**Kick-off: radio-controlled snow plough robot**

Our dealers want a small electric robot for caretakers who clear footpaths and yards while standing clear of traffic. In summer the same machine must mow rough grass, so that it doesn't stand idle for eight months. We plan 300 a year.

**Snow**
- Clear a path at least 850 mm wide in one pass, in fresh snow up to 200 mm deep.
- Push with 300 N on packed snow, at 4 km/h or more.
- Follow ground that rises or dips 20 mm without help from the operator.
- Lift the blade at least 100 mm clear of the ground. With 10 kg of snow on the raised blade it must stand safely facing down a 15° slope.

**Grass**
- Cut at least 250 mm wide, with the height set by radio from 15 to 50 mm. The cutter must stop if the machine tips over.

**Power and control**
- 24 V, running two hours at 650 W.
- The battery must come out by hand, because users charge it indoors above freezing.
- Radio control from 100 m. A stop button on the machine and loss of radio must each stop everything.

**Size and mass**
- Stand in a storage bay 1,600 mm long, 1,100 mm wide and 600 mm high, blade fitted.
- 65 kg ready to work, with blade and battery.

**Surroundings**
- Slush, grit and meltwater, down to −10 °C. It will hit kerb edges and frozen lumps.

**Making and service**
- We fabricate sheet and tube. Dedicated moulds and hardened press tools are out, and one fitter builds each machine.
- Dealers repair with hand tools. Whatever scrapes the ground must be replaceable without welding.

The designer's answer:

**What the push asks of the wheels**

The 300 N push sizes the drive. I expect about 75 kg, or 733 N, with some 64 % on the front wheels. The floating blade carries about 50 N itself, so the tyres need a friction of 300 / 683 = 0.44.

Driving only the rear wheels fails. They carry 264 N standing and about 420 N while pushing, which would need 0.71, far more than packed snow gives. All four wheels are driven, and the robot steers by running its sides at different speeds.

One motor per side with chains would also do it, but chains in slush need guards and tensioning. I give each wheel its own bought worm gear motor: 24 V, 160 W, 40:1, 75 rpm and 13 N m. On 330 mm tyres that is 1.3 m/s, or 4.7 km/h. The push needs 300 / 4 × 0.165 = 12.4 N m per wheel, before rolling drag. The worms also hold the robot at rest.

**Keeping wheel loads off the gearbox**

With 10 kg of snow on the raised blade, a front wheel carries (0.64 × 733 + 98 × 1,125 / 490) / 2 = 347 N, say 350 N. Skidding round on dry ground adds about 280 N sideways at the tyre. The gearbox's hollow shaft shouldn't take this, so each axle runs in two 6004 bearings in its own housing.

The bearing centres are 42 mm apart. The outer one sees (350 × 104 + 280 × 165) / 42 = 2.0 kN, against a static rating of 5 kN. The C45 axle is 20 mm thick there and bends to 86 MPa. Doubled for the sharp corner at its collar, that is 172 MPa, against about 250 MPa for C45 in rotating bending. A lip seal on a stainless sleeve keeps grit out.

Housings, axles, sleeves and hubs are round, so they are turned from bar. At 1,200 of each a year that needs no special tooling.

**A blade that floats while it pushes**

The blade frame swings on an axis 105 mm above the ground. The obvious place is the front beam, about 405 mm up. There a 300 N push at 150 mm height would press the edge down with 300 × 255 / 422 = 181 N and take more than twice that off the front wheels. With the low axis the same push lifts the edge by only 32 N, less than the blade's own weight on it.

A 1,500 N electric actuator with a self-locking screw lifts the blade. Its lever is 244 to 262 mm over the stroke. Blade frame and snow weigh about 205 N; even if all of it hung at the edge, the actuator would need about 350 N.

A plain pin at the rod's foot would hold the blade rigid. I use ears with a slot that gives 42 mm of travel, which is 42 × 422 / 251 = 71 mm at the edge. To plough, the operator runs the rod right out, until its end switch stops it. That is only 27 mm past ground contact, so on level ground the rod can't bottom in the slot and jack up the front wheels. A 30 mm slot would leave the blade just 3 × 422 / 251 = 5 mm of rise there, and the lift has no position sensor that could stop the rod half-way. The shut rod's pin stands 62 mm clear of the actuator's housing, so that the ears of a raised blade can float up without striking it.

**Blade and push frame**

The blade is 960 mm wide, as wide as the tyres, so the wheels run on cleared ground. It is 343 mm high, in 1.5 mm S355 with a rolled lip and foot, welded to four ribs and a 25 mm back bar. Two 20 mm tube stays run from the hangers' tops to the blade's ends. They are cranked outward, so that their flattened eyes stay square to the bolts.

A 10 mm rubber edge meets the ground under a clamp strip with seven M8 carriage bolts. A dealer can change it with a spanner.

**A frame of tube and flat plates**

A folded sheet tub would collect slush and need large blanks. Welded S235 tube, 25 × 25 × 1.2 mm, stays open underneath and needs only a saw and a drill. Two lower and two top rails are joined by six posts and five cross members.

Each wheel twists its lower rail with about 350 × 137 + 280 × 102 = 77 N m. Cross members stand 20 mm from both axle lines and take it in bending: 77,000 / 717 = 107 MPa at their vent holes, against a yield of 235 MPa. Fatigue there and at the welds must still be worked out. Lugs, cheeks and tabs are laser-cut plate. The lugs and cheeks hook over their tubes, so the tubes set their height at welding.

**Mowing under the belly**

A 300 mm cutter on a 320 W motor hangs between the axles on four equal links of 165 mm, which keep it level. A 50 mm actuator sets the edges from 60 down to 10 mm, and a potentiometer reports the height. The deck's ears are slotted too, and skids lead it over bumps. The guard pan is spun, which needs a simple former and no press tool. A row of 32 short chains hangs at the tail against thrown stones, and a tilt switch cuts the motor at 35°. Stones can leave the round pan on any side, so the front and both flanks need chains too, and a throw test. The wheels and their motor brackets break the line of the flanks, so it has to be worked out how the rows close there.

**The power box at the tail**

The battery weighs 10 kg. I put it at the tail, against the weight of the plough. It is a 25.6 V, 52 Ah pack: 1,331 Wh, or 2.05 h at 650 W.

It lies in an aluminium box, under a shelf with three drive boards and one control board. The stop button breaks the contactor's coil circuit and the cutter's enable without software. The contactor's back contact then brakes the motors into a resistor. The receiver has a fail-safe output, and its aerial stands outside the metal.

Leads leave through sealed plugs. Each kind of lead has its own size or pin count; the four wheel leads share one kind, so the fitter marks each plug and its socket with the name of the wheel. The lift cable is clipped to the top rail and beam, with slack where it reaches the swinging actuator.

**A shell that comes off in one piece**

Hood and sides are 1.5 mm 5052 aluminium, folded and welded. Four screws from below hold them near the middle of the frame, so the legs hang free of its twist. A gasketed hatch with a vent cap gives access to the battery.

**Building and servicing it**

The weldments are coated before anything is pressed in. Then come the axle units and gear motors, the deck, the power box, battery and chains. The plough follows, held by two pivot pins and the actuator's lower pin, then shell, hatch and wheels. The same three pins release the plough for mowing, once the left stay's upper bolt is out and the lift cable, which loops under that stay, is drawn clear.

**Check against the brief**

- Push of 300 N: missed on bare tyres. Packed snow gives them about 0.3, so 0.3 × 683 = 205 N. Four snow chains therefore come with each machine, and a pull test must show whether they bring the 0.44. Rolling drag of some 40 N brings each motor to about 14 N m, above its 13 N m rating though far below its 40 N m peak, so gear motors of a higher rating must go in. If the whole push acts at the edge, the blade carries about 157 N, the tyres need 300 / 576 = 0.52, the front wheels keep 100 N or less and the grip is left to the rear ones, at up to 340 / 2 × 0.165 = 28 N m each; the new motors must be chosen for that too, and the pull test must show that they stand it.
- Speed: 4.7 km/h at rated torque; at full push to be tested.
- Path: met, 960 mm against 850 mm. Clearing 200 mm of snow is to be tested.
- Following the ground: met. With the rod right out, the slot leaves 15 × 422 / 251 = 25 mm up and 27 × 422 / 251 = 45 mm down, against 20 mm each way.
- Blade lift: met, 73 × 422 / 256 = 120 mm against 100 mm.
- Standing on 15° with 10 kg of snow: estimated tipping limit 21°, to be tested. On packed snow bare tyres slide from about 17°, so the snow chains must be on, and their hold tested too.
- Mowing: width and height met, 300 mm at 10 to 60 mm against 250 mm at 15 to 50 mm. It is a narrow strip for a machine this wide. Whether 320 W is enough for rough grass needs a mowing trial. The cutter's stop on tipping is to be tested.
- Two hours at 650 W: missed in frost. A new, warm pack just makes it, with 31 Wh to spare. Question to the buyer: may a second warm pack be swapped in? A bigger one adds mass.
- Battery out by hand: missed. It takes twelve hatch screws and two strap screws, and the pack comes up only 2.5 mm behind the opening's front edge, with about 0.5 mm to the cables behind it. Hatch and strap need hand latches that still squeeze the seal, and those cables another route.
- Storage bay: met, at most 1,414 × 962 × 531 mm with the blade at any height, against 1,600 × 1,100 × 600 mm.
- Mass: missed. The estimate is 33.0 frame and shell + 13.7 wheels + 10.9 plough + 1.6 actuator + 5.5 deck + 10 battery = 74.7 kg. Will the buyer take that, and several kilograms more for chains, springs and stronger motors? At 65 kg the push would need 300 / (638 − 50) = 0.51.
- Stop button, radio loss, 100 m range and work in slush at −10 °C: to be tested.
- Kerb edges and frozen lumps: missed at full speed.
- Making: met. There are no moulds or hardened press tools; seals and pads need simple steel-rule dies. One fitter can build it: the heaviest group to lift in is the 10.9 kg plough.
- Service: met. The blade's edge unbolts, and so does the deck carrier with its skids. Wheel bearings need a press, so dealers change the whole axle unit.

The blade has no trip springs and doesn't angle. The slot won't carry it over a kerb, and a kerb struck at full speed can overload the actuator. I can't leave that to the operator lifting in time: the blade must get trip springs that hold at 300 N and take up at least 75 × 1.3² / 2 = 63 J.

The model that follows doesn't have the snow chains, the stronger gear motors, the trip springs, the added stone chains, or the battery's hand latches and new cable route. The added stone chains, the throw test, the mowing trial and the test of the cutter's stop on tipping hold up its release for mowing, all the rest its release for snow, and the frame's fatigue sum, the battery's removal by hand and the tests of stop button, radio loss and range hold up both.

design.py (build123d, millimetres) builds the pieces and their assembly, and ends with product, the parts list, where each made piece names the folder of its shop programs. Its other words: bodies: what moves as one, the first standing still; joins: how the copies of a body hold; joints: a tree, each at 0 in the pose drawn; holds_by: the pair that keeps a setting, or hand, or load; loops: pins that close a linkage; rolls: how it runs on the floor; cables: drawn only; order: each copy with the way it comes from, and how far; show: about six seconds of the product at work; set: formed after fitting; along: threaded on before the wire is fixed; digs: goes into the ground; yearly: how many are made in a year; spec: the ratings, loads, sizes and flows of such a product; drives: what moves each axis; tools: tool points with their payload. Part 1 of 4:

FILE: design.py
"""Radio-controlled four-wheel snow plough robot. It faces -y; +x is its left side."""

import functools
import math

from build123d import *


SIDES = (1, -1)  # left, right

# Wheels
TYRE_D, TYRE_W, TYRE_LUGS, LUG_H = 330, 110, 18, 9
RIM_SEAT, RIM_D, RIM_W, RIM_T = 152, 178, 80, 1.5  # 6 inch bead seat
WHEELBASE, TRACK = 490, 850
AXLE_Z = TYRE_D / 2
WHEEL_PCD, HUB_D, HUB_FLANGE, HUB_T = 80, 34, 98, 8

# Frame of welded square tube
TUBE, TUBE_WALL, TUBE_R = 25, 1.2, 3
FRAME_X = 300  # outer face of the rails
RAIL_X = FRAME_X - TUBE / 2
FLOOR_Z, TOP_Z = 115, 425  # upper faces of the lower and the top rails
FRAME_END, TAIL_Y = 425, 445
POST_Y = FRAME_END - TUBE / 2
CROSS_Y, TIE_Z = 225, 312.5
BEAM, BEAM_WALL, BEAM_R, BEAM_Y = 40, 1.2, 3, -486
BRACE, BRACE_WALL, BRACE_R, BRACE_ANGLE, BRACE_L = 12, 1, 2, 40, 115  # the knees beside the middle posts
PLATE_T, LUG_T, THIN_T = 3, 4, 2
SIDE_PLATE_REAR, SIDE_PLATE_LOW = -396, 295
VENT_HOLE = 4  # lets the air out of closed tubes at welding, and drains them

# Wheel drive, measured outward from the outer face of its bracket
BRACKET_T, BRACKET_W, BRACKET_UP = 3, 124, 42
DRIVE_X = FRAME_X + BRACKET_T
GEAR_W, GEAR_CENTRES, GEAR_PILOT, GEAR_PCD, GEAR_BORE, GEAR_TAP = 56, 30, 55, 65, 14, 11  # worm gearbox NMRV 030
GEAR_U = -BRACKET_T - GEAR_W / 2
MOTOR_D, MOTOR_FOOT, MOTOR_L = 63, 55, 130
AXLE_D, AXLE_COLLAR, BEARING_D, BEARING_W = 20, 25, 42, 12  # 6004
HOLLOW_L = 64  # the gearbox's output sleeve
AXLE_FROM, AXLE_STEP, AXLE_TO = -67.5, GEAR_U + HOLLOW_L / 2 + 0.5, 124
RING_U, RING_GROOVE, RING_SLOT, RING_T = GEAR_U - HOLLOW_L / 2 - 0.5, 13.4, 1.1, 1  # DIN 471, 14
PRESS, SLIP = 0.01, 0.02  # on the axle's diameter
HOUSING_L, HOUSING_D, HOUSING_FLANGE, HOUSING_FOOT, HOUSING_THROAT, HOUSING_RECESS = 80, 50, 78, 12, 36, 3
BEARING_U = (HOUSING_FOOT, 54)
CLIP_U, CLIP_GROOVE, CLIP_SLOT, CLIP_T = BEARING_U[1] + BEARING_W, 44.5, 1.85, 1.75  # DIN 472, 42
SEAL_U, SEAL_D, SEAL_W = 71, 28, 7
SLEEVE_L, SLEEVE_LEAD, SLEEVE_TIP = 16, 3, 25.2  # lead-in to DIN 3760
HUB_U = CLIP_U + SLEEVE_L
RIM_U = TRACK / 2 - DRIVE_X
HUB_FACE, HUB_L = RIM_U - RIM_T - HUB_U, 44
GEAR_KEY, HUB_KEY = (5, 32, 3, 2.3), (6, 28, 3.5, 2.8)  # DIN 6885 A: width, length, depth in the shaft, in the hub
HUB_KEY_U = 103
END_THREAD, END_DRILL, HUB_WASHER_D = 20, 25, 30

# Plough: it swings on a low axis ahead of the front cross member, so that it floats while it pushes
PIVOT = (BEAM_Y, 105)
ARM_X, ARM_W, ARM_H, ARM_WALL, ARM_Z = 200, 30, 40, 1.2, 150
PUSH_Y = -690  # cross tube
STAY_TOP = (BEAM_Y, 362)
HANGER_FOOT, HANGER_TOP = -17, STAY_TOP[1] + 14 - PIVOT[1]  # from the axis
BOSS_D, BOSS_L, BUSH_D, PIVOT_D = 22, 38, 14, 12
FORK = BOSS_L / 2 + 1.5
BLADE_W, BLADE_T, BLADE_Y = 960, 1.5, -835
BLADE_KNEES, LIP_L, LIP_ANGLE, LIP_R, FOOT_ANGLE, FOOT_R = (283, 106), 85, 45, 60, 35, 100
FOOT_L, STRIP_W, STRIP_T, EDGE_W, EDGE_T, EDGE_END = 100, 60, 2, 90, 10, 128  # down the foot from its knee
EDGE_BOLTS, EDGE_PITCH, EDGE_SQUARE = 7, 148, 9  # DIN 603 M8
EDGE_ROW = FOOT_L - STRIP_W / 2
RIB_Y, END_RIB_X = -792, 474
ARM_BOLT_Y, ARM_BOLT_PITCH = -728, 30
STAY_D, STAY_WALL, STAY_FLAT, STAY_EYE, STAY_R = 20, 1.2, 42, 16, 50
STAY_KNEES = (115, 76)  # from the upper and the lower eye: the long leg swings up inside the side plate
STAY_FOOT = (-808, 245)
STAY_BOSS_D, STAY_BOSS_X, STAY_BOSS_TAP = 16, (183, 262), (16, 21)  # M8: depth of the thread and of its hole
STAY_X = (STAY_BOSS_X[1] + STAY_WALL, END_RIB_X - STAY_WALL)
STAY_SPAN = math.dist(STAY_TOP, STAY_FOOT)
STAY_ANGLE = math.degrees(math.atan2(STAY_X[1] - STAY_X[0], STAY_SPAN - sum(STAY_KNEES)))
LIFT_TOP, LIFT_FOOT = (-618, 412), (-745, 145)
LIFT_W, LIFT_TUBE, LIFT_ROD, LIFT_PIN = 62, 54, 25, 10
LIFT_SHUT, LIFT_STROKE, LIFT_BORE_START, FLOAT = 223, 100, 15, 42
LIFT_L = math.dist(LIFT_TOP, LIFT_FOOT)

# Cutter deck, fully raised
CUT_D, CUT_Z, CUTTER_W, CUTTER_T, CUTTER_EDGE, CUTTER_BEVEL = 300, 60, 40, 3, 70, 25
CRANK, CRANK_Y, CRANK_ANGLE, CRANK_R = 6, 38, 15, 12  # the cutter's middle stands higher than its edges
CUTTER_PILOT, CUTTER_PCD, SPINDLE_D, SPINDLE_KEY, SPINDLE_WASHER_D = 20, 36, 12, (4, 14, 2.5, 1.8), 18
CUTTER_HUB_L, CUTTER_HUB_D, CUTTER_FLANGE, CUTTER_FLANGE_T, CUTTER_SPIGOT = 20, 24, 48, 8, 2.5
PAN_D, PAN_T, PAN_H, PAN_R, PAN_HOLE = 320, 2, 35, 12, 25
SKID_Z, SKID_Y, SKID_HALF, SKID_ANGLE, SKID_L = 52, 163, 45, 30, 40  # the soles lie 3 under the pan's rim
DECK_Z, CUTTER_MOTOR_D, CUTTER_MOTOR_L, CUTTER_MOTOR_PCD = 92, 76, 125, 60
CARRIER_X, LINK_L, LINK_W, LINK_EYE, LINK_Z = 75, 165, 12, 18, (128, 192)
CARRIER_R, CHEEK_Y, CHEEK_LIP = 3, (-150, 90), 12  # the carrier's cheeks run on as low lips toward both skids, and end ahead of the power box
SHOULDER_D, SHOULDER_L, LINK_BUSH_D, LINK_BUSH_L = 8, 6, 10, 5.5
DECK_STROKE = 50
LINK_RISE = DECK_STROKE / 2
LINK_Y = -CROSS_Y + math.sqrt(LINK_L**2 - LINK_RISE**2)
DECK_FOOT, DECK_SHUT, DECK_ROD, DECK_PIN, DECK_FLOAT = (-75, 127), 170, 20, 6, 20
DECK_TOP = (DECK_FOOT[0], DECK_FOOT[1] + DECK_SHUT)

# Shell
SKIN, SKIN_R = 1.5, 2
SKIN_OUT = SKIN + SKIN_R
SHELL_X, SHELL_FRONT, SHELL_REAR, ROOF_Z = 323, -302, 447, 480
NOSE, NOSE_X, NOSE_LIP = (-400, 430), 80, 410
STEP_FOOT, STEP_TOP, ROOF_END, SHOULDER = (6, 436), (42, ROOF_Z), (380, ROOF_Z), (SHELL_REAR, 415)
SKIRT_Z, ARCH_Y, LEG_Z, REAR_OPENING, REAR_OPENING_Y = 365, 325, 217, 220, 373
VENTS, VENT_PITCH, VENT_W, VENT_H, VENT_MIDDLE = 20, 14, 6, 34, (-146, 395)
RETURN_L, SHELL_SCREW_X, TAB_W, TAB_H = 15, 312, 24, 55
SHELL_SEATS = (-190, 190)  # y of its screws; its legs hang free of the frame's twist
SPINE_X, SPINE_NOSE_Z, SPINE_END, SPINE_SCREW_X, NOSE_SCREW_Z = 124, 440, 76, 50, 418
HATCH_X, HATCH_Y, HATCH_T, HATCH_GAP, HATCH_LIP, SEAL_T = 243, (80, 392), 1.5, 6.5, 5, 10
OPENING_X, OPENING_Y = 205, (104, 325)
HATCH_SEAL_Y = (HATCH_Y[0], ROOF_END[0] - 4)
HATCH_PITCH, HATCH_ROWS = 114, (93, 228, 363)  # screws all round keep the seal squeezed
HATCH_SCREWS = [(k * HATCH_PITCH, y) for k in range(-2, 3) for y in HATCH_ROWS if abs(k) == 2 or y != HATCH_ROWS[1]]
CAP_X, CAP_L, CAP_Y, CAP_POST = 175, 195, 255, 15
AIR_SLOTS, AIR_PITCH, AIR_L, AIR_W, CURB_W, CURB_T = 8, 30, 100, 10, 10, 8
CAP_SCREWS = [(s * 150, CAP_Y + t * 75) for s in SIDES for t in SIDES]
BEACON_Y, BEACON_D, BEACON_H, BEACON_FOOT, BEACON_SCREWS, BEACON_HOLE = -85, 96, 60, 12, 60, 16
POD_Y, POD_Z, POD_W, POD_H, POD_L, LAMP_PITCH, LAMP_D, LAMP_L = -356, 478, 130, 50, 48, 88, 40, 15
POD_WING, POD_WING_H = 80, 20
POD_SCREWS, GROMMET_D = 80, 8

# Chain curtain
CHAINS, CHAIN_PITCH, CHAIN_LINKS, CHAIN_WIRE, CHAIN_P, CHAIN_W = 32, 18, 4, 3, 26, 12  # DIN 5685 C
CURTAIN_Y, CURTAIN_Z, LEDGE_Y, CURTAIN_ROD, LEDGE_T = 468, 135, 486, 5, 1.2

# Power box
BOX_X, BOX_Y, BOX_TOP, PANEL_Z = 215, (95, 442), 472, 385
BOX_IN, BOX_FLOOR = BOX_X - SKIN, FLOOR_Z + SKIN
PANEL_ANGLE, PANEL_L, PANEL_ROW, FLANGE_L, UPSTAND, DRIP_LIP = 40, 92, 48, 19, 25, 8
BOX_SEAL_X, BOX_SEAL_Y, SILL_W, SILL_T, SILL_GAP = 222, (88, REAR_OPENING_Y), 10, 4, 2.7
GASKET_T, GASKET_SET, SIDE_GASKET_T, SIDE_GASKET_SET = 0.6, 0.5, 1, 0.8  # free and squeezed
STOP_X, ISOLATOR_X, METER_X, ROCKER_X, SOCKET_X, AERIAL_X = 160, 90, 15, (-50, -90), -132, -175
STOP_D, ISOLATOR_D, METER_D, ROCKER_D, SOCKET_D, AERIAL_D = 22, 44, 28, 20, 16, 10  # their threads
STOP_NOTCH = (3.2, 24.1)  # IEC 60947-5-1: its width, and the hole's height with it
TAB_REACH = 17.5  # from a cross member to the screw ahead of it
BOX_SCREWS = [(s * x, y - TAB_REACH) for s in SIDES for x, y in ((110, CROSS_Y - TUBE / 2), (175, TAIL_Y - TUBE))]
DRAINS, DRAIN_D = [(s * x, y) for s in SIDES for x, y in ((60, 110), (198, 385))], 6
SHELF_Z, SHELF_Y, SHELF_SCREWS, REAR_SCREWS, PANEL_SCREWS = 290, (290, 418), (315, 393), (150, 340), (28, 70)
BATTERY, BATTERY_Y, STRAP_Y, STRAP_W, STRAP_SCREW_X, PAD_T = (250, 175, 145), 334, 270, 25, 143, 8  # it lies at the tail, against the plough's weight
BATTERY_PLUG, BATTERY_PLUG_IN, BATTERY_PLUG_Z = (36, 16, 48), 20, 110
TRAY_LIPS, TRAY_WINDOW = (10, 24), (190, 115)
TRAY_X, STRAP_HALF, STRAP_TOP = 157, BATTERY[0] / 2 + 0.5, BATTERY[2] + PAD_T - 2.5  # the strap draws its pad down
FUSE_AT, CHARGE_FUSE_AT, CONTROL_FUSE_AT, CONTACTOR_AT, RESISTOR_AT = (185, 148), (158, 130), (140, 180), (182, 222), (185, 320)
FUSE_BOX_AT, CONTROLLER_AT, TILT_AT = (-179, 162), (-185, 300), (-136, 180)
FUSE_FEET, CONTACTOR_FEET, RESISTOR_FEET, FUSE_BOX_FEET, CONTROLLER_FEET, ONE_FOOT, FOOT_T = (-30, 30), (-28, 28), (-32, 32), (-44, 44), (-52, 52), (24,), 4
POWER, SMALL = 21, 13  # the threads of the two sizes of sealed connector
PLUG_L, PORT_FLANGE, PORT_NOSE, PORT_BACK = {POWER: 58, SMALL: 46}, 3, 10, 14
PLUGS = {"Power": (POWER, 2), "Cutter": (POWER, 3), "Small": (SMALL, 2), "Lamp": (SMALL, 3), "Beacon": (SMALL, 4), "Deck": (SMALL, 5)}  # size and pins: no plug fits another kind's socket
PORTS = {"front left": ("Power", 180, 345), "front right": ("Power", -180, 345), "cutter": ("Cutter", -150, 275),
         "lift": ("Small", 135, 345), "lamps": ("Lamp", 180, 385), "beacon": ("Beacon", 135, 385), "deck": ("Deck", -180, 385)}  # in the box's front: kind, x, z
BARREL_FLAT = {AERIAL_D: 1, SMALL: 1.2, SOCKET_D: 1.2, ROCKER_D: 1, POWER: 1.6, METER_D: 1.6, ISOLATOR_D: 1.6}  # keeps a part from turning in its hole
SIDE_PORT, PORT_PLAY = (300, 380), 0.3  # for the rear motors
CLIP_X, CLIP_Z, CLIP_Y, CLIP_REACH, CLIP_PILOT = 205, 399, (-120, -330), 14, 3.9

# Boards
BOARD, BOARD_R, BOARD_T, BOARD_HOLES, BOARD_POST = (96, 84), 3, 1.6, (86, 74), 18
BOARD_X = {"left": 156, "control": 52, "actuators": -52, "right": -156}
BOARD_Y, BOARD_Z = sum(SHELF_Y) / 2, SHELF_Z + BOARD_POST
DRIVE_PLUGS = {"A": (-23, -33), "B": (23, -33), "supply": (-22, 33), "signal": (17, 35)}
CONTROL_PLUGS = {"supply": (-28, -35), "cutter": (-14, -35), "contactor": (0, -35), "beacon": (14, -35), "lamps": (28, -35),
                 "receiver": (-28, 35), "deck height": (-14, 35), "panel": (14, 35), "left": (41, 0), "actuators": (-41, 14), "right": (-41, -14)}
SINK_L, SINK_W, SINK_Y, SINK_FINS, SINK_LEG, SINK_SCREW, THERMAL_W, THERMAL_T, THERMAL_SET = 84, 36, -4, 3, 5, 25, 42, 0.5, 0.4
SINK_H, SINK_TAP = BOARD_POST - SKIN - THERMAL_SET, (8, 10)  # M3: depth of the thread and of its hole

CLEAR = {3: 3.4, 5: 5.5, 6: 6.6, 8: 9, 10: 11}  # clearance holes by thread
CLINCH_HOLE, POST_HOLE = {5: 6.4, 6: 8.7}, {3: 4.2, 5: 7.1}

UP = (Align.CENTER, Align.CENTER, Align.MIN)
DOWN = (Align.CENTER, Align.CENTER, Align.MAX)


def sin(degrees):
    return math.sin(math.radians(degrees))


def cos(degrees):
    return math.cos(math.radians(degrees))


def outline(*corners):
    """A face through corners (x, y), or (x, y, radius) where it is rounded."""
    with BuildSketch() as face:
        Polygon(*[c[:2] for c in corners], align=None)
        for x, y, radius in (c for c in corners if len(c) == 3):
            fillet(face.vertices().sort_by_distance((x, y, 0))[0], radius)
    return face.sketch


def beside(points, gap):
    """The line that runs gap to the left of a line of points."""
    ways = [(Vector(b[:2]) - Vector(a[:2])).normalized() for a, b in zip(points, points[1:])]
    lefts = [Vector(-w.Y, w.X) for w in ways]
    shifts = [(a + b) * (gap / (1 + a.dot(b))) for a, b in zip(lefts[:1] + lefts, lefts + lefts[-1:])]
    return [(p[0] + s.X, p[1] + s.Y) for p, s in zip(points, shifts)]


def folded(points, thick, radii):
    """Section of a folded sheet that lies to the left of points; radii: the inside radius of all bends, or of each."""
    radii = radii if isinstance(radii, tuple) else (radii,) * len(points)
    near, far = list(points), beside(points, thick)
    for k, radius in zip(range(1, len(points) - 1), radii):
        a, b, c = (Vector(p) for p in points[k - 1:k + 2])
        turns_left = (b - a).cross(c - b).Z > 0
        near[k] += (radius + thick * turns_left,)
        far[k] += (radius + thick * (not turns_left),)
    return outline(*near, *far[::-1])


def flange(face, a, b, angle, thick=SKIN, radius=SKIN_R):
    """The bend on edge a-b of a sheet that stands on the plane face, left of that edge, and the plane of the flange beyond it:
    its origin at b, x toward a, y away from the bend. A positive angle folds up."""
    start, end, up = face.from_local_coords(a), face.from_local_coords(b), face.z_dir
    way = (end - start).normalized()
    hinge = Axis(start + up * (thick + radius if angle > 0 else -radius), way * (-1 if angle > 0 else 1))
    edge = Face(Wire.make_polygon([start, end, end + up * thick, start + up * thick]))
    turn = Axis((0, 0, 0), hinge.direction)
    beyond = Plane(hinge.position + (end - hinge.position).rotate(turn, abs(angle)), x_dir=-way, z_dir=up.rotate(turn, abs(angle)))
    return Solid.revolve(edge, abs(angle), hinge), beyond


def leaf(face, a, b, angle, length, thick=SKIN, radius=SKIN_R, holes=(), cut_back=(0, 0)):
    """A bend with its flange, length long. holes: (distance from b, from the bend, diameter); cut_back: at b and at a."""
    bend, beyond = flange(face, a, b, angle, thick, radius)
    wide = math.dist(a, b)
    with BuildPart() as part:
        with BuildSketch(beyond):
            add(outline((0, 0), (wide, 0), (wide - cut_back[1], length, 2), (cut_back[0], length, 2)))
            for x, y, d in holes:
                with Locations((x, y)):
                    Circle(d / 2, mode=Mode.SUBTRACT)
        extrude(amount=thick)
        add(bend)
    return part.part


def plate(shape, thick, *holes):
    """A flat piece on z = 0 with round holes (x, y, diameter)."""
    with BuildPart() as part:
        with BuildSketch():
            add(shape)
            for x, y, d in holes:
                with Locations((x, y)):
                    Circle(d / 2, mode=Mode.SUBTRACT)
        extrude(amount=thick)
    return part.part


def panel_hole(d):
    """The hole for a threaded barrel: with a flat at +y, or with the stop button's notch."""
    with BuildSketch() as hole:
        Circle((d + PORT_PLAY) / 2)
        if d == STOP_D:
            Rectangle(STOP_NOTCH[0], STOP_NOTCH[1] - (d + PORT_PLAY) / 2, align=(Align.CENTER, Align.MIN))
        else:
            with Locations((0, (d + PORT_PLAY) / 2 - BARREL_FLAT[d])):
                Rectangle(d, d, align=(Align.CENTER, Align.MIN), mode=Mode.SUBTRACT)
    return hole.sketch


def flatted(body, d):
    """A panel part whose barrel, under z = 0, has a flat at +y."""
    with BuildPart() as part:
        add(body)
        with Locations((0, d / 2 - BARREL_FLAT[d], 0)):
            Box(d, d, 4 * d, align=(Align.CENTER, Align.MIN, Align.MAX), mode=Mode.SUBTRACT)
    return part.part


def turned(*corners):
    """A round piece about z from its half section, corners (radius, z)."""
    with BuildPart() as part:
        with BuildSketch(Plane.XZ):
            add(outline(*corners))
        revolve(axis=Axis.Z)
    return part.part


def ring(bore, out, thick):
    return turned((bore / 2, 0), (out / 2, 0), (out / 2, thick), (bore / 2, thick))


def box_tube(w, h, start, end, wall=TUBE_WALL, radius=TUBE_R, holes=()):
    """Rectangular tube along z. holes: (place, way in, diameter, depth)."""
    with BuildPart() as tube:
        with BuildSketch(Plane.XY.offset(start)):
            RectangleRounded(w, h, radius)
            RectangleRounded(w - 2 * wall, h - 2 * wall, radius - wall, mode=Mode.SUBTRACT)
        extrude(amount=end - start)
        for place, way, d, depth in holes:
            with Locations(Plane(place, z_dir=way)):
                Cylinder(d / 2, depth, align=UP, mode=Mode.SUBTRACT)
    return tube.part


def at(origin, z_dir=(0, 0, 1), x_dir=None):
    """The place of a piece whose z and x point those ways."""
    return Plane(origin, x_dir=x_dir, z_dir=z_dir).location


def upright(x, y=0, z=0):
    """The place of a flat piece that stands in a plane of constant x, its own x running rearward and its y up."""
    return at((x, y, z), (1, 0, 0), (0, 1, 0))


def pair(x, thick, y=0, z=0, middle=0):
    """The places of two upright pieces whose inner faces stand x to each side of middle."""
    return [upright(middle + x, y, z), upright(middle - x - thick, y, z)]


def circle_of(diameter, count=4, start=45):
    return [(diameter / 2 * cos(start + k * 360 / count), diameter / 2 * sin(start + k * 360 / count)) for k in range(count)]


def slope(low, high):
    """The plane that rises rearward from low to high, both (y, z), with its origin at high."""
    return Plane((0, *high), x_dir=(1, 0, 0), z_dir=(0, low[1] - high[1], high[0] - low[0]))


def height(low, high, y):
    return low[1] + (high[1] - low[1]) * (y - low[0]) / (high[0] - low[0])


def on_slope(low, high, y, lift=0):
    return slope(low, high).shift_origin((0, y, height(low, high, y))).offset(lift)


SPINE_LINE = ((NOSE[0], SPINE_NOSE_Z), STEP_TOP)
BEACON_SEAT, POD_SEAT = (on_slope(*SPINE_LINE, y, SKIN) for y in (BEACON_Y, POD_Y))
HOOD_GROMMETS = [on_slope(NOSE, STEP_FOOT, y) for y in (BEACON_Y, POD_Y)]
PANEL_FACE = Plane((0, BOX_Y[1], PANEL_Z + 1.5), x_dir=(-1, 0, 0), z_dir=(0, sin(PANEL_ANGLE), cos(PANEL_ANGLE)))
FOOT_FACE = Plane((0, BLADE_Y, BLADE_KNEES[1]), x_dir=(-1, 0, 0), z_dir=(0, -cos(FOOT_ANGLE), sin(FOOT_ANGLE)))  # its y runs down the foot
BLADE_LINE = [(BLADE_Y - LIP_L * sin(LIP_ANGLE), BLADE_KNEES[0] + LIP_L * cos(LIP_ANGLE)), (BLADE_Y, BLADE_KNEES[0]), (BLADE_Y, BLADE_KNEES[1]),
              (BLADE_Y - FOOT_L * sin(FOOT_ANGLE), BLADE_KNEES[1] - FOOT_L * cos(FOOT_ANGLE))]
EDGE_XS = [(k - (EDGE_BOLTS - 1) / 2) * EDGE_PITCH for k in range(EDGE_BOLTS)]
CHAIN_XS = [(k - (CHAINS - 1) / 2) * CHAIN_PITCH for k in range(CHAINS)]
FLOOR_UNITS = [(FUSE_AT, FUSE_FEET), (CHARGE_FUSE_AT, ONE_FOOT), (CONTROL_FUSE_AT, ONE_FOOT), (CONTACTOR_AT, CONTACTOR_FEET), (RESISTOR_AT, RESISTOR_FEET),
               (FUSE_BOX_AT, FUSE_BOX_FEET), (CONTROLLER_AT, CONTROLLER_FEET), (TILT_AT, ONE_FOOT)]
FLOOR_HOLES = [(x, y + d) for (x, y), feet in FLOOR_UNITS for d in feet]
STRAP_HOLES = [(s * STRAP_SCREW_X, STRAP_Y) for s in SIDES]
BOARD_CORNERS = [(s * BOARD_HOLES[0] / 2, t * BOARD_HOLES[1] / 2) for s in SIDES for t in SIDES]
DRIVERS = ("left", "actuators", "right")
SINK_HOLES = [(s * SINK_SCREW, s * (SINK_W - SINK_LEG) / 2) for s in SIDES]
SINK_CLAMPS = [(0, s * (SINK_W - SINK_LEG) / 2) for s in SIDES]  # two screws draw the board's middle down on the pad
FLANGE_HOLE = 10  # from a flange's bend to its clinch nuts
FLANGE_SET = SKIN_OUT + FLANGE_HOLE
SHELF_FIXINGS = [(y, SHELF_Z + SKIN - FLANGE_SET) for y in SHELF_SCREWS]
REAR_FIXINGS = [(BOX_Y[1] - FLANGE_SET, z) for z in REAR_SCREWS]
PANEL_FIXINGS = [tuple(PANEL_FACE.from_local_coords((0, v, -FLANGE_SET)))[1:] for v in PANEL_SCREWS]
BOX_FIXINGS = SHELF_FIXINGS + REAR_FIXINGS + PANEL_FIXINGS


# ---------------------------------------------------------------- frame

POST_L, CROSS_L = TOP_Z - TUBE - FLOOR_Z, 2 * (FRAME_X - TUBE)
TOP_RAIL_FROM, BEAM_END = BEAM_Y + BEAM / 2, FRAME_X + THIN_T
TOP_RAIL_HOLES = [((0, TUBE / 2, y), (0, -1, 0), CLIP_PILOT, 6) for y in CLIP_Y]
CROSS_HOLES, POST_HOLES = ([((0, TUBE / 2, along), (0, -1, 0), VENT_HOLE, 6)] for along in (0, 10 - POST_L / 2))
BRACE_HOLES = [((-BRACE / 2, 0, BRACE_L / 5), (1, 0, 0), VENT_HOLE, 4)]
BEAM_HOLES = [((-BEAM / 2, CLIP_Z - TOP_Z + BEAM / 2, CLIP_X), (1, 0, 0), CLIP_PILOT, 6)]


def make_lower_rail():
    return box_tube(TUBE, TUBE, -FRAME_END, TAIL_Y)


def make_top_rail():
    return box_tube(TUBE, TUBE, TOP_RAIL_FROM, FRAME_END, holes=TOP_RAIL_HOLES)


def make_post():
    return box_tube(TUBE, TUBE, -POST_L / 2, POST_L / 2, holes=POST_HOLES)


def make_cross_member():
    return box_tube(TUBE, TUBE, -CROSS_L / 2, CROSS_L / 2, holes=CROSS_HOLES)


def make_front_beam():
    return box_tube(BEAM, BEAM, -BEAM_END, BEAM_END, BEAM_WALL, BEAM_R, BEAM_HOLES)


def make_knee_brace():
    """Its mitres pass through its axis at the middle post's face and under the top rail."""
    with BuildPart() as brace:
        add(box_tube(BRACE, BRACE, -BRACE, BRACE_L + BRACE, BRACE_WALL, BRACE_R, BRACE_HOLES))
        split(bisect_by=Plane((0, 0, 0), z_dir=(-cos(BRACE_ANGLE), 0, sin(BRACE_ANGLE))))
        split(bisect_by=Plane((0, 0, BRACE_L), z_dir=(sin(BRACE_ANGLE), 0, cos(BRACE_ANGLE))), keep=Keep.BOTTOM)
    return brace.part


def make_side_plate():
    """Ties beam, top rail and front post together. Origin under the beam's middle."""
    rear, low = SIDE_PLATE_REAR - BEAM_Y, SIDE_PLATE_LOW - TOP_Z + BEAM
    return plate(outline((-BEAM / 2, 0), (-BEAM / 2, low, 15), (rear, low, 15), (rear, BEAM, 3), (BEAM / 2, BEAM), (BEAM / 2, 0)), THIN_T)


def make_pivot_lug():
    """Hooks over the front cross member. Origin on the lift axis."""
    face, top, half = -FRAME_END - PIVOT[0], FLOOR_Z - PIVOT[1], 16
    shape = outline((face, top - TUBE + TUBE_R), (face, top), (face + 20, top), (face + 16, top + 9, 4), (-half, half, half - 2), (-half, -half, half - 2))
    return plate(shape, PLATE_T, (0, 0, PIVOT_D + 0.3))


def make_lift_cheek():
    """Hooks over the beam and carries the lift actuator. Origin on the actuator's pin."""
    face, top = BEAM_Y - BEAM / 2 - LIFT_TOP[0], TOP_Z - LIFT_TOP[1]
    shape = outline((face, top - BEAM + BEAM_R), (face, top), (face + 34, top), (face + 30, top + 9, 4), (face - 35, top + 15, 150), (-17, 15, 14), (-17, -17, 14))
    return plate(shape, PLATE_T, (0, 0, LIFT_PIN + 0.3))


def make_motor_bracket():
    """A channel that stands on the lower rail, with a tongue down the rail's side. Origin on the axle."""
    half, low = BRACKET_W / 2 - 2 * BRACKET_T, FLOOR_Z - AXLE_Z
    web = outline((-half, BRACKET_UP), (-half, low), (4 - half, low), (4 - half, low - 18, 3), (half - 4, low - 18, 3), (half - 4, low), (half, low), (half, BRACKET_UP))
    with BuildPart() as bracket:
        with BuildSketch():
            add(web)
            Circle((GEAR_PILOT + 0.3) / 2, mode=Mode.SUBTRACT)
            with PolarLocations(0, 2, 45, 180):
                SlotCenterToCenter(GEAR_PCD, CLEAR[6], mode=Mode.SUBTRACT)  # the screws' notches open into the gearbox's pilot hole
        extrude(amount=BRACKET_T)
        add(leaf(Plane.XY, (half, low), (half, BRACKET_UP), -90, TUBE - BRACKET_T - 2, BRACKET_T, BRACKET_T, cut_back=(45, 0)))
        add(leaf(Plane.XY, (-half, BRACKET_UP), (-half, low), -90, TUBE - BRACKET_T - 2, BRACKET_T, BRACKET_T, cut_back=(0, 45)))
    return bracket.part


def make_link_post():
    """Straddles a cross member and carries two deck links. Origin on top of the cross member."""
    low, high = (z - FLOOR_Z for z in LINK_Z)
    slot = TUBE / 2 + 0.15
    shape = outline((-slot, 0), (slot, 0), (slot, -20), (24, -20, 2), (24, 5, 10), (12, high + 12, 10), (-12, high + 12, 10), (-24, 5, 10), (-24, -20, 2), (-slot, -20))
    return plate(shape, PLATE_T, (0, low, 6.3), (0, high, 6.3))


def make_deck_hanger():
    """Reaches forward from the tie and carries the deck actuator. Origin on the actuator's pin."""
    face, tie = -TUBE / 2 - DECK_TOP[0], TIE_Z - DECK_TOP[1]
    shape = outline((face, tie - 10), (face, tie + 10), (face - 15, tie + 10, 10), (-10, 10, 8), (-10, -10, 9), (12, -10, 8))
    return plate(shape, PLATE_T, (0, 0, DECK_PIN + 0.3))


def make_box_tab():
    """Origin on its screw."""
    return plate(outline((-TAB_W / 2, -12, 8), (TAB_W / 2, -12, 8), (TAB_W / 2, TAB_REACH), (-TAB_W / 2, TAB_REACH)), PLATE_T, (0, 0, 7.5))


def make_shell_tab():
    """The shell's return flange is screwed down on it. Origin on the frame's side, level with its seat."""
    with BuildPart() as tab:
        with BuildSketch(Plane.XZ):
            add(folded([(0, TAB_H), (0, -THIN_T), (SHELL_X - FRAME_X - 2, -THIN_T)], THIN_T, THIN_T))
        extrude(amount=TAB_W / 2 - 2, both=True)
        with Locations((SHELL_SCREW_X - FRAME_X, 0, 0)):
            Hole(6 / 2)
    return tab.part


def make_curtain_ledge():
    """The chains are lowered through its holes, and their rod lies on it. Origin on the frame's tail, level with the ledge."""
    rail_top, low = FLOOR_Z + 3 - CURTAIN_Z, FLOOR_Z - TUBE + 5 - CURTAIN_Z
    with BuildPart() as ledge:
        with BuildSketch(Plane.YZ):
            add(folded([(LEDGE_Y - TAIL_Y, 0), (0, 0), (0, low)], LEDGE_T, SKIN_R))
        extrude(amount=FRAME_X, both=True)
        with Locations(*[(s * FRAME_X, 0, rail_top) for s in SIDES]):
            Box(2 * TUBE + 4, 10, 2 * TUBE, align=DOWN, mode=Mode.SUBTRACT)  # clears the rails' plugs
        with BuildSketch():
            with Locations(*[(x, CURTAIN_Y - TAIL_Y) for x in CHAIN_XS]):
                Circle((CHAIN_W + 1.5) / 2)
        extrude(amount=-LEDGE_T, mode=Mode.SUBTRACT)
    return ledge.part


# ---------------------------------------------------------------- wheel drive

def keyway(key, shaft_d, z):
    """The pocket of a parallel key, on the +x side of a shaft along z."""
    width, length, depth, _ = key
    with BuildPart() as pocket:
        with BuildSketch(Plane((shaft_d / 2 - depth, 0, z), x_dir=(0, 0, 1), z_dir=(1, 0, 0))):
            SlotOverall(length, width)
        extrude(amount=width)
    return pocket.part


def keyslot(key, shaft_d):
    """The slot of a parallel key through a hub, on its +x side."""
    with BuildPart() as slot:
        Box(shaft_d / 2 + key[3], key[0], 200, align=(Align.MIN, Align.CENTER, Align.CENTER))
    return slot.part


def make_axle_housing():
    """Both bearings go in from the wheel's side, between a shoulder and a circlip."""
    bore, body, foot, pilot = BEARING_D / 2, HOUSING_D / 2, HOUSING_FLANGE / 2, GEAR_PILOT / 2
    section = [(pilot + 0.5, 0), (foot - 0.5, 0), (foot, 0.5), (foot, HOUSING_FOOT - 0.5), (foot - 0.5, HOUSING_FOOT), (body, HOUSING_FOOT), (body, HOUSING_L - 1), (body - 1, HOUSING_L),
               (bore + 1, HOUSING_L), (bore, HOUSING_L - 1), (bore, CLIP_U + CLIP_SLOT), (CLIP_GROOVE / 2, CLIP_U + CLIP_SLOT), (CLIP_GROOVE / 2, CLIP_U), (bore, CLIP_U),
               (bore, HOUSING_FOOT), (HOUSING_THROAT / 2, HOUSING_FOOT), (HOUSING_THROAT / 2, HOUSING_RECESS), (pilot, HOUSING_RECESS), (pilot, 0.5)]
    with BuildPart() as housing:
        add(turned(*section))
        with Locations(*[(x, y, HOUSING_FOOT) for x, y in circle_of(GEAR_PCD)]):
            Hole(CLEAR[6] / 2, HOUSING_FOOT)
    return housing.part


AXLE_CENTRE_HOLE = 4
AXLE_STEPS = [(GEAR_BORE - SLIP, AXLE_FROM, AXLE_STEP), (AXLE_D + PRESS, AXLE_STEP, BEARING_U[0] + BEARING_W), (AXLE_COLLAR, BEARING_U[0] + BEARING_W, BEARING_U[1]),
              (AXLE_D + PRESS, BEARING_U[1], CLIP_U), (AXLE_D - SLIP, CLIP_U, AXLE_TO)]


def make_axle():
    """Keyed to the gearbox's hollow shaft and to the hub."""
    with BuildPart() as axle:
        for d, start, end in AXLE_STEPS:
            with Locations((0, 0, start)):
                Cylinder(d / 2, end - start, align=UP)
        rims = axle.edges().filter_by(GeomType.CIRCLE).group_by(Axis.Z)
        chamfer([*rims[0], rims[1].sort_by(SortBy.RADIUS)[-1], *rims[-1]], 1)
        with Locations((0, 0, RING_U - RING_SLOT)):
            add(ring(RING_GROOVE, AXLE_D, RING_SLOT), mode=Mode.SUBTRACT)
        add(keyway(GEAR_KEY, GEAR_BORE, GEAR_U), mode=Mode.SUBTRACT)
        add(keyway(HUB_KEY, AXLE_D, HUB_KEY_U), mode=Mode.SUBTRACT)
        add(turned((0, AXLE_TO), (4, AXLE_TO), (4, AXLE_TO - END_THREAD), (3.4, AXLE_TO - END_THREAD), (3.4, AXLE_TO - END_DRILL), (0, AXLE_TO - END_DRILL - 1.2)), mode=Mode.SUBTRACT)  # M8
        add(turned((0, AXLE_FROM), (AXLE_CENTRE_HOLE / 2, AXLE_FROM), (0, AXLE_FROM + AXLE_CENTRE_HOLE / 2 / math.tan(math.radians(30)))), mode=Mode.SUBTRACT)  # centre hole
    return axle.part


def make_seal_sleeve():
    """The seal's lip runs on it; it passes the end bolt's pull from the hub to the bearing. Either end leads into the seal."""
    bore, out, tip = AXLE_D / 2, SEAL_D / 2, SLEEVE_TIP / 2
    return turned((bore + 0.5, 0), (tip, 0), (out, SLEEVE_LEAD), (out, SLEEVE_L - SLEEVE_LEAD), (tip, SLEEVE_L), (bore + 0.5, SLEEVE_L), (bore, SLEEVE_L - 0.5), (bore, 0.5))


def make_hub():
    bore, boss, rim, back = AXLE_D / 2, HUB_D / 2, HUB_FLANGE / 2, HUB_FACE - HUB_T
    with BuildPart() as hub:
        add(turned((bore + 0.5, 0), (boss - 1, 0), (boss, 1), (boss, back), (rim - 0.5, back), (rim, back + 0.5), (rim, HUB_FACE - 0.5), (rim - 0.5, HUB_FACE), (boss, HUB_FACE),
                   (boss, HUB_L - 1), (boss - 1, HUB_L), (bore, HUB_L), (bore, 0.5)))
        add(keyslot(HUB_KEY, AXLE_D), mode=Mode.SUBTRACT)
        with Locations(*[(x, y, HUB_FACE) for x, y in circle_of(WHEEL_PCD)]):
            Hole(CLEAR[8] / 2, HUB_T)
    return hub.part


def make_hub_washer():
    """Thick enough to span the hub's bore."""
    return ring(CLEAR[8], HUB_WASHER_D, LUG_T)


# ---------------------------------------------------------------- plough

ARM_L = PIVOT[0] - ARM_H / 2 - PUSH_Y - ARM_W / 2
PUSH_BAR_L = 2 * ARM_X + ARM_W
HANGER_HOLES = [((0, ARM_W / 2, z - PIVOT[1]), (0, -1, 0), d + 0.25, ARM_W + 8) for z, d in ((PIVOT[1], BOSS_D), (STAY_TOP[1], STAY_BOSS_D))]
PUSH_ARM_HOLES = [((-ARM_H / 2, 0, ARM_L / 2), (1, 0, 0), VENT_HOLE, 6)]
PUSH_BAR_HOLES = [((0, -ARM_H / 2, 0), (0, 1, 0), VENT_HOLE, 6)]
BACK_BAR_HOLES = [((0, -TUBE / 2, 0), (0, 1, 0), VENT_HOLE, 6)]


def make_hanger():
    """Stands on the lift axis, and carries a push arm low down and a stay at its top. Origin on that axis."""
    return box_tube(ARM_H, ARM_W, HANGER_FOOT, HANGER_TOP, ARM_WALL, holes=HANGER_HOLES)


def make_push_arm():
    return box_tube(ARM_H, ARM_W, 0, ARM_L, ARM_WALL, holes=PUSH_ARM_HOLES)


def make_push_bar():
    return box_tube(ARM_W, ARM_H, -PUSH_BAR_L / 2, PUSH_BAR_L / 2, ARM_WALL, holes=PUSH_BAR_HOLES)


def make_pivot_boss():
    """Welded through the hanger and reamed for two bushes."""
    bore, out, half = BUSH_D / 2, BOSS_D / 2, BOSS_L / 2
    return turned((bore, -half), (out, -half), (out, half - 0.5), (out - 0.5, half), (bore, half))


STAY_BOSS_L = STAY_BOSS_X[1] - STAY_BOSS_X[0]


def make_stay_boss():
    """Welded through the hanger's top. Origin on the tapped end that the stay is bolted to."""
    r, (thread, hole) = STAY_BOSS_D / 2, STAY_BOSS_TAP
    return turned((0, -STAY_BOSS_L), (r - 1, -STAY_BOSS_L), (r, 1 - STAY_BOSS_L), (r, -0.5), (r - 0.5, 0), (4, 0), (4, -thread), (3.4, -thread), (3.4, -hole), (0, -hole - 1.2))


def make_arm_plate():
    """Closes the push bar and takes the blade's two bolts. Origin between the bolts."""
    shape = outline((-15, -29, 8), (PUSH_Y - ARM_BOLT_Y + 35, -25, 4), (PUSH_Y - ARM_BOLT_Y + 35, 25, 4), (-15, 29, 8))
    return plate(shape, PLATE_T, *[(0, s * ARM_BOLT_PITCH / 2, CLEAR[8]) for s in SIDES])


def make_lift_ear():
    """Hooks under the push bar. The plough hangs on the rod's pin at the top of the slot; on the ground it floats in the slot. Origin on the pin."""
    face, low = PUSH_Y - ARM_W / 2 - LIFT_FOOT[0], ARM_Z - ARM_H / 2 - LIFT_FOOT[1]
    way = (Vector(LIFT_FOOT) - Vector(LIFT_TOP)).normalized()
    with BuildPart() as ear:
        with BuildSketch():
            add(outline((face, low), (face, 14), (-8, 14, 12), (-43, -60, 12), (face + 20, low - 9, 4), (face + 24, low)))
            SlotCenterPoint(way * FLOAT / 2, (0, 0), LIFT_PIN + 0.5, mode=Mode.SUBTRACT)
        extrude(amount=PLATE_T)
    return ear.part


def make_blade_plate():
    """Origin on the floor under the robot's middle, as for its ribs."""
    with BuildPart() as blade:
        with BuildSketch(Plane.YZ):
            add(folded(BLADE_LINE, BLADE_T, (LIP_R, FOOT_R)))
        extrude(amount=BLADE_W / 2, both=True)
        with BuildSketch(FOOT_FACE):
            with Locations(*[(x, EDGE_ROW) for x in EDGE_XS]):
                Circle(CLEAR[8] / 2)
        extrude(amount=-BLADE_T, mode=Mode.SUBTRACT)
    return blade.part


def rib(*rear):
    """A rib's outline: along the blade's back, then up its own rear edge."""
    tip, upper, lower, foot = beside(BLADE_LINE, BLADE_T)
    tip_out, _, _, foot_out = beside(BLADE_LINE, BLADE_T + 8)
    return outline(tip, (*upper, LIP_R + BLADE_T), (*lower, FOOT_R + BLADE_T), foot, (*foot_out, 3), (RIB_Y, BLADE_KNEES[1], 30), *rear, (RIB_Y, BLADE_KNEES[0] - 12, 30), (*tip_out, 3))


def make_end_rib():
    return plate(rib(), BLADE_T, (*STAY_FOOT, CLEAR[8]))


def make_arm_rib():
    """Its lug is bolted to the push frame."""
    lug_y, lug_h = ARM_BOLT_Y + 15, ARM_BOLT_PITCH / 2 + 14
    shape = rib((RIB_Y + 10, ARM_Z - lug_h, 10), (lug_y, ARM_Z - lug_h, 8), (lug_y, ARM_Z + lug_h, 8), (RIB_Y, ARM_Z + lug_h, 15))
    with BuildPart() as arm_rib:
        add(plate(shape, PLATE_T, *[(ARM_BOLT_Y, ARM_Z + s * ARM_BOLT_PITCH / 2, CLEAR[8]) for s in SIDES]))
        with Locations((BLADE_Y + BLADE_T, ARM_Z + 1)):
            Box(2 * TUBE, TUBE + 0.3, 2 * PLATE_T, mode=Mode.SUBTRACT)  # the back bar passes here
    return arm_rib.part


def make_back_bar():
    return box_tube(TUBE, TUBE, -END_RIB_X, END_RIB_X, holes=BACK_BAR_HOLES)


def make_rubber_edge():
    """Origin on the middle bolt."""
    with BuildPart() as edge:
        with BuildSketch():
            with Locations((0, EDGE_END - EDGE_ROW - EDGE_W / 2)):
                Rectangle(BLADE_W, EDGE_W)
            with Locations(*[(x, 0) for x in EDGE_XS]):
                Circle(12 / 2, mode=Mode.SUBTRACT)  # clears the bolts' square necks
        extrude(amount=EDGE_T)
    return edge.part


def make_clamp_strip():
    with BuildPart() as strip:
        with BuildSketch():
            RectangleRounded(BLADE_W, STRIP_W, 2)
            with Locations(*[(x, 0) for x in EDGE_XS]):
                Rectangle(EDGE_SQUARE, EDGE_SQUARE, mode=Mode.SUBTRACT)
        extrude(amount=STRIP_T)
    return strip.part


def make_stay():
    """A tube with flattened eyes, cranked out to the blade's end. It runs along x from its upper eye; y is outward."""
    crank, taper = STAY_X[1] - STAY_X[0], 1.2 * STAY_D  # the two cranks keep its eyes square to their bolts
    flat, wide = STAY_FLAT - STAY_EYE, math.pi * (STAY_D - STAY_WALL) / 2 + STAY_WALL
    upper, lower = STAY_KNEES[0], STAY_SPAN - STAY_KNEES[1]
    with BuildPart() as stay:
        with BuildLine() as path:
            FilletPolyline((flat + taper, 0), (upper, 0), (lower, crank), (STAY_SPAN - flat - taper, crank), radius=STAY_R)
        with BuildSketch(Plane.YZ.offset(flat + taper)):
            Circle(STAY_D / 2)
            Circle(STAY_D / 2 - STAY_WALL, mode=Mode.SUBTRACT)
        sweep(path=path.line)
        for eye, way in zip(((0, 0, 0), (STAY_SPAN, crank, 0)), SIDES):
            end = Plane(eye, x_dir=(0, 0, 1), z_dir=(way, 0, 0))
            with BuildSketch(end.offset(flat)):
                SlotOverall(wide, 2 * STAY_WALL)
            extrude(amount=-STAY_FLAT)
            for inset, mode in ((0, Mode.ADD), (STAY_WALL, Mode.SUBTRACT)):
                with BuildSketch(end.offset(flat + inset)):
                    SlotOverall(wide - 2.5 * inset, 2 * STAY_WALL - 1.5 * inset)
                with BuildSketch(end.offset(flat + taper)):
                    Circle(STAY_D / 2 - inset)
                loft(mode=mode)
            with Locations(Plane(eye, z_dir=(0, 1, 0))):
                Cylinder(CLEAR[8] / 2, STAY_D, mode=Mode.SUBTRACT)
        with Locations(((upper + lower) / 2, crank / 2)):
            Cylinder(VENT_HOLE / 2, 2 * STAY_D, mode=Mode.SUBTRACT)  # drains it
    return stay.part


# ---------------------------------------------------------------- cutter deck

def make_deck_pan():
    """The spun guard, drawn mouth up with its inside on z = 0."""
    r = PAN_D / 2
    with BuildPart() as pan:
        add(turned((PAN_HOLE / 2, 0), (PAN_HOLE / 2, -PAN_T), (r + PAN_T, -PAN_T, PAN_R + PAN_T), (r + PAN_T, PAN_H), (r, PAN_H), (r, 0, PAN_R)))
        with Locations(*circle_of(CUTTER_MOTOR_PCD)):
            Hole(CLEAR[5] / 2)
    return pan.part


def make_deck_carrier():
    """Carries the cutter motor and the pan; the links take hold of its cheeks. Its two ends are folded down round the pan into skids,
    which meet the ground first and lift the deck over what lies in its way. Origin on the cutter's axis."""
    half, reach, (front, rear) = CARRIER_X - THIN_T - CARRIER_R, SKID_Y - CARRIER_R, CHEEK_Y
    side = [(SKID_HALF, -reach), (SKID_HALF, front - 7), (half - 5, front), (half, front), (half, rear), (half - 5, rear), (SKID_HALF, reach - 4), (SKID_HALF, reach)]
    holes = [z + LINK_RISE - DECK_Z - THIN_T - CARRIER_R for z in LINK_Z]
    leg = DECK_Z - SKID_Z - THIN_T - 2 * CARRIER_R
    with BuildPart() as carrier:
        add(plate(outline(*side, *[(-c[0], *c[1:]) for c in side[::-1]]), THIN_T, (0, 0, PAN_HOLE), *[(x, y, CLEAR[5]) for x, y in circle_of(CUTTER_MOTOR_PCD)]))
        with BuildSketch():
            with Locations((0, front + 32)):
                RectangleRounded(100, 36, 10)
        extrude(amount=THIN_T, mode=Mode.SUBTRACT)
        for a, b in (((half, front), (half, rear)), ((-half, rear), (-half, front))):
            bend, cheek = flange(Plane.XY, a, b, 90, THIN_T, CARRIER_R)
            add(bend)
            hem = [(rear, 0), (rear, CHEEK_LIP, 3), (LINK_Y + 40, 2 * CHEEK_LIP, 20), (LINK_Y + 12, holes[1] + 13, 10), (LINK_Y - 12, holes[1] + 13, 10), (LINK_Y - 30, 14, 20), (front, CHEEK_LIP, 3), (front, 0)]
            with BuildSketch(cheek):
                add(outline(*[(abs(c[0] - b[1]), *c[1:]) for c in hem]))
                with Locations(*[(abs(LINK_Y - b[1]), h) for h in holes]):
                    Circle(6.3 / 2, mode=Mode.SUBTRACT)
            extrude(amount=THIN_T)
        for s in SIDES:
            bend, down = flange(Plane.XY, (-s * SKID_HALF, -s * reach), (s * SKID_HALF, -s * reach), -90, THIN_T, CARRIER_R)
            add(bend)
            with BuildSketch(down):
                Rectangle(2 * SKID_HALF, leg, align=(Align.MIN, Align.MIN))
            extrude(amount=THIN_T)
            add(leaf(down, (2 * SKID_HALF, leg), (0, leg), 90 + SKID_ANGLE, SKID_L, THIN_T, CARRIER_R, cut_back=(8, 8)))
    return carrier.part


def make_deck_ear():
    """The deck hangs on the rod's pin at the top of the slot, and rides up over bumps. Origin on the pin."""
    low = DECK_Z + THIN_T - DECK_FOOT[1]
    with BuildPart() as ear:
        with BuildSketch():
            add(outline((-15, low), (15, low), (10, 10, 8), (-10, 10, 8)))
            SlotCenterPoint((0, -DECK_FLOAT / 2), (0, 0), DECK_PIN + 0.5, mode=Mode.SUBTRACT)
        extrude(amount=PLATE_T)
    return ear.part


def make_deck_link(eye=LINK_BUSH_D):
    """Origin on its front eye."""
    with BuildSketch() as bar:
        with Locations((LINK_L / 2, 0)):
            Rectangle(LINK_L, LINK_W)
        with Locations((0, 0), (LINK_L, 0)):
            Circle(LINK_EYE / 2)
        fillet(bar.vertices().filter_by(lambda v: abs(abs(v.Y) - LINK_W / 2) < 0.01), 15)
    return plate(bar.sketch, LUG_T, (0, 0, eye), (LINK_L, 0, eye))

def make_cutter_hub():
    """Origin on the face that the cutter lies against."""
    bore, boss, rim, pilot = SPINDLE_D / 2, CUTTER_HUB_D / 2, CUTTER_FLANGE / 2, CUTTER_PILOT / 2
    with BuildPart() as hub:
        add(turned((bore, -CUTTER_SPIGOT), (pilot - 0.5, -CUTTER_SPIGOT), (pilot, 0.5 - CUTTER_SPIGOT), (pilot, 0), (rim - 0.5, 0), (rim, 0.5), (rim, CUTTER_FLANGE_T - 0.5), (rim - 0.5, CUTTER_FLANGE_T),
                   (boss, CUTTER_FLANGE_T), (boss, CUTTER_HUB_L - 0.5), (boss - 0.5, CUTTER_HUB_L), (bore + 0.3, CUTTER_HUB_L), (bore, CUTTER_HUB_L - 0.3)))
        add(keyslot(SPINDLE_KEY, SPINDLE_D), mode=Mode.SUBTRACT)
        with Locations(*[(x, y, CUTTER_FLANGE_T) for x, y in circle_of(CUTTER_PCD, 2, 90)]):
            Hole(6 / 2, CUTTER_FLANGE_T)  # M6
    return hub.part


def make_spindle_washer():
    return ring(CLEAR[5], SPINDLE_WASHER_D, PLATE_T)


BEVEL_W = CUTTER_T / math.tan(math.radians(CUTTER_BEVEL))
CUTTER_LEAD = CUTTER_W / 2 + 7


def cutter_blank():
    """The cutter before it is ground; it lies along y, turns clockwise from above, and each end leads with a wing. Its crank keeps the bolts above its edges."""
    half, tip, wing = CUTTER_W / 2, math.sqrt(CUT_D**2 / 4 - CUTTER_LEAD**2), CUT_D / 2 - CUTTER_EDGE
    end = [(half, wing - 10, 6), (CUTTER_LEAD, wing), (CUTTER_LEAD, tip), (-half, tip, 3)]
    shape = outline(*end, *[(-c[0], -c[1], *c[2:]) for c in end])
    crank = [(CRANK_Y, CRANK), (CRANK_Y + CRANK / math.tan(math.radians(CRANK_ANGLE)), 0), (CUT_D / 2, 0)]
    with BuildPart() as blank:
        with BuildSketch(Plane.YZ):
            add(folded([(-y, z) for y, z in crank[::-1]] + crank, CUTTER_T, CRANK_R))
        extrude(amount=CUTTER_W, both=True)
        add(plate(shape, CRANK + CUTTER_T, (0, 0, CUTTER_PILOT + 0.3), *[(x, y, CLEAR[6]) for x, y in circle_of(CUTTER_PCD, 2, 90)]), mode=Mode.INTERSECT)
    return blank.part


def make_cutter():
    with BuildPart() as cutter:
        add(cutter_blank())
        for s in SIDES:
            with BuildSketch(Plane.XZ):
                Polygon((s * CUTTER_LEAD, 0), (s * CUTTER_LEAD, CUTTER_T), (s * (CUTTER_LEAD - BEVEL_W), CUTTER_T), align=None)
            extrude(amount=-s * CUT_D / 2, mode=Mode.SUBTRACT)  # the ground bevel
    return cutter.part


# ---------------------------------------------------------------- shell; hood, sides and spine have the product's origin

def make_hood():
    """One folded sheet from the nose to the two rear legs."""
    half = SHELL_X - SKIN
    line = [(SHELL_REAR, LEG_Z), SHOULDER, ROOF_END, STEP_TOP, STEP_FOOT, NOSE, (NOSE[0], NOSE_LIP)]
    bonnet = slope(NOSE, STEP_FOOT).offset(-SKIN)
    with BuildPart() as hood:
        with BuildSketch(Plane.YZ):
            add(folded(line, SKIN, SKIN_R))
        extrude(amount=half, both=True)
        with BuildSketch(Plane.XY.offset(LEG_Z)):
            add(outline((-REAR_OPENING, REAR_OPENING_Y, 5), (REAR_OPENING, REAR_OPENING_Y, 5), (REAR_OPENING, SHELL_REAR + 1), (-REAR_OPENING, SHELL_REAR + 1)))
            with Locations((0, sum(OPENING_Y) / 2)):
                RectangleRounded(2 * OPENING_X, OPENING_Y[1] - OPENING_Y[0], 12)
            with Locations(*HATCH_SCREWS):
                Circle(POST_HOLE[5] / 2)
            with Locations(*[(s * SPINE_SCREW_X, SPINE_END - 12) for s in SIDES]):
                Circle(CLINCH_HOLE[5] / 2)
        extrude(amount=ROOF_Z, mode=Mode.SUBTRACT)
        root, corner = (NOSE_X - 4, NOSE[0] + 6 - STEP_FOOT[0]), (half, SHELL_FRONT - STEP_FOOT[0])
        for s in SIDES:
            with BuildSketch(bonnet):  # the V of the front edge
                add(outline((s * root[0], root[1]), (s * corner[0], corner[1]), (s * corner[0], root[1] - 20), (s * root[0], root[1] - 20)))
            extrude(amount=40, both=True, mode=Mode.SUBTRACT)
            lip = [(s * (root[0] + f * (corner[0] - root[0])), root[1] + f * (corner[1] - root[1])) for f in (0.06, 0.76)]
            add(leaf(bonnet, *lip[::s], -90, 10))
        with Locations(*[Plane((s * SPINE_SCREW_X, NOSE[0], NOSE_SCREW_Z), z_dir=(0, -1, 0)) for s in SIDES]):
            Hole(CLINCH_HOLE[5] / 2, 2 * SKIN)
        with Locations(*HOOD_GROMMETS):
            Hole(GROMMET_D / 2, 2 * SKIN)
    return hood.part


def make_left_side():
    """The skirt's return flange rests on the frame's tabs."""
    skirt, leg, face = SKIRT_Z + SKIN_OUT, LEG_Z + SKIN_OUT, Plane.YZ.offset(SHELL_X - SKIN)
    inward = SHELL_X - SKIN_OUT - SHELL_SCREW_X
    with BuildPart() as side:
        with BuildSketch(face):
            add(outline((SHELL_FRONT, skirt), (ARCH_Y, skirt), (ARCH_Y, leg), (SHELL_REAR, leg), (*SHOULDER, SKIN_OUT), (*ROOF_END, SKIN_OUT), (*STEP_TOP, SKIN_OUT), (*STEP_FOOT, SKIN_R),
                        (SHELL_FRONT, height(NOSE, STEP_FOOT, SHELL_FRONT))))
            with Locations(VENT_MIDDLE):
                with GridLocations(VENT_PITCH, 0, VENTS, 1):
                    SlotOverall(VENT_H, VENT_W, rotation=90, mode=Mode.SUBTRACT)
        extrude(amount=SKIN)
        for start, end, z in ((SHELL_FRONT, ARCH_Y - 4, SKIRT_Z), (ARCH_Y, SHELL_REAR - 4, LEG_Z)):
            nuts = [(end - y, inward, CLINCH_HOLE[5]) for y in SHELL_SEATS if start < y < end]
            add(leaf(face, (start, z + SKIN_OUT), (end, z + SKIN_OUT), -90, RETURN_L, holes=nuts))
    return side.part


def make_right_side():
    with BuildPart() as side:
        add(mirror(make_left_side(), Plane.YZ, mode=Mode.PRIVATE))
    return side.part


def make_spine():
    """A wedge from the roof's edge to the nose; its cheeks come down to the hood."""
    top = slope(*SPINE_LINE)
    length = math.dist(*SPINE_LINE)
    rear, front = (SPINE_X - SKIN_OUT, -10), (NOSE_X - SKIN_OUT, 5 - length)
    with BuildPart() as spine:
        with BuildSketch(Plane.YZ):
            add(folded([(NOSE[0], NOSE_LIP), *SPINE_LINE, (SPINE_END, ROOF_Z)], SKIN, SKIN_R))
        extrude(amount=rear[0], both=True)
        for s in SIDES:
            with BuildSketch(top):
                add(outline((s * rear[0], rear[1]), (s * front[0], front[1]), (s * (front[0] - 2), front[1]), (s * (front[0] - 2), front[1] - 20), (s * rear[0], front[1] - 20)))
            extrude(amount=50, both=True, mode=Mode.SUBTRACT)
            ends = [(s * front[0], front[1]), (s * rear[0], rear[1])]
            bend, cheek = flange(top, *ends[::s], -90)
            add(bend)
            wide, sunk = math.dist(*ends), STEP_TOP[1] - STEP_FOOT[1]
            hem = [(0, 6), (30, sunk - 6), (wide, SPINE_NOSE_Z - NOSE[1] - 2.2)]  # from the rear: down the step, then along the hood
            with BuildSketch(cheek):
                add(outline((0, 0), *[(x if s > 0 else wide - x, y) for x, y in hem[::s]], (wide, 0)))
            extrude(amount=SKIN)
        with Locations(*[(s * SPINE_SCREW_X, SPINE_END - 12, ROOF_Z + SKIN) for s in SIDES],
                       *[Plane((s * SPINE_SCREW_X, NOSE[0] - SKIN, NOSE_SCREW_Z), z_dir=(0, -1, 0)) for s in SIDES]):
            Hole(6 / 2, 2 * SKIN)
        for seat, pitch, d in ((BEACON_SEAT, BEACON_SCREWS, CLEAR[5]), (POD_SEAT, POD_SCREWS, CLINCH_HOLE[5])):
            with Locations(*[seat.location * Pos(s * pitch / 2, 0) for s in SIDES]):
                Hole(d / 2, 2 * SKIN)
        for seat, d in ((BEACON_SEAT, BEACON_HOLE), (POD_SEAT, GROMMET_D)):
            with Locations(seat):
                Hole(d / 2, 2 * SKIN)
    return spine.part


POD_PIN = POD_SEAT.to_local_coords(Vector(0, POD_Y, POD_Z))
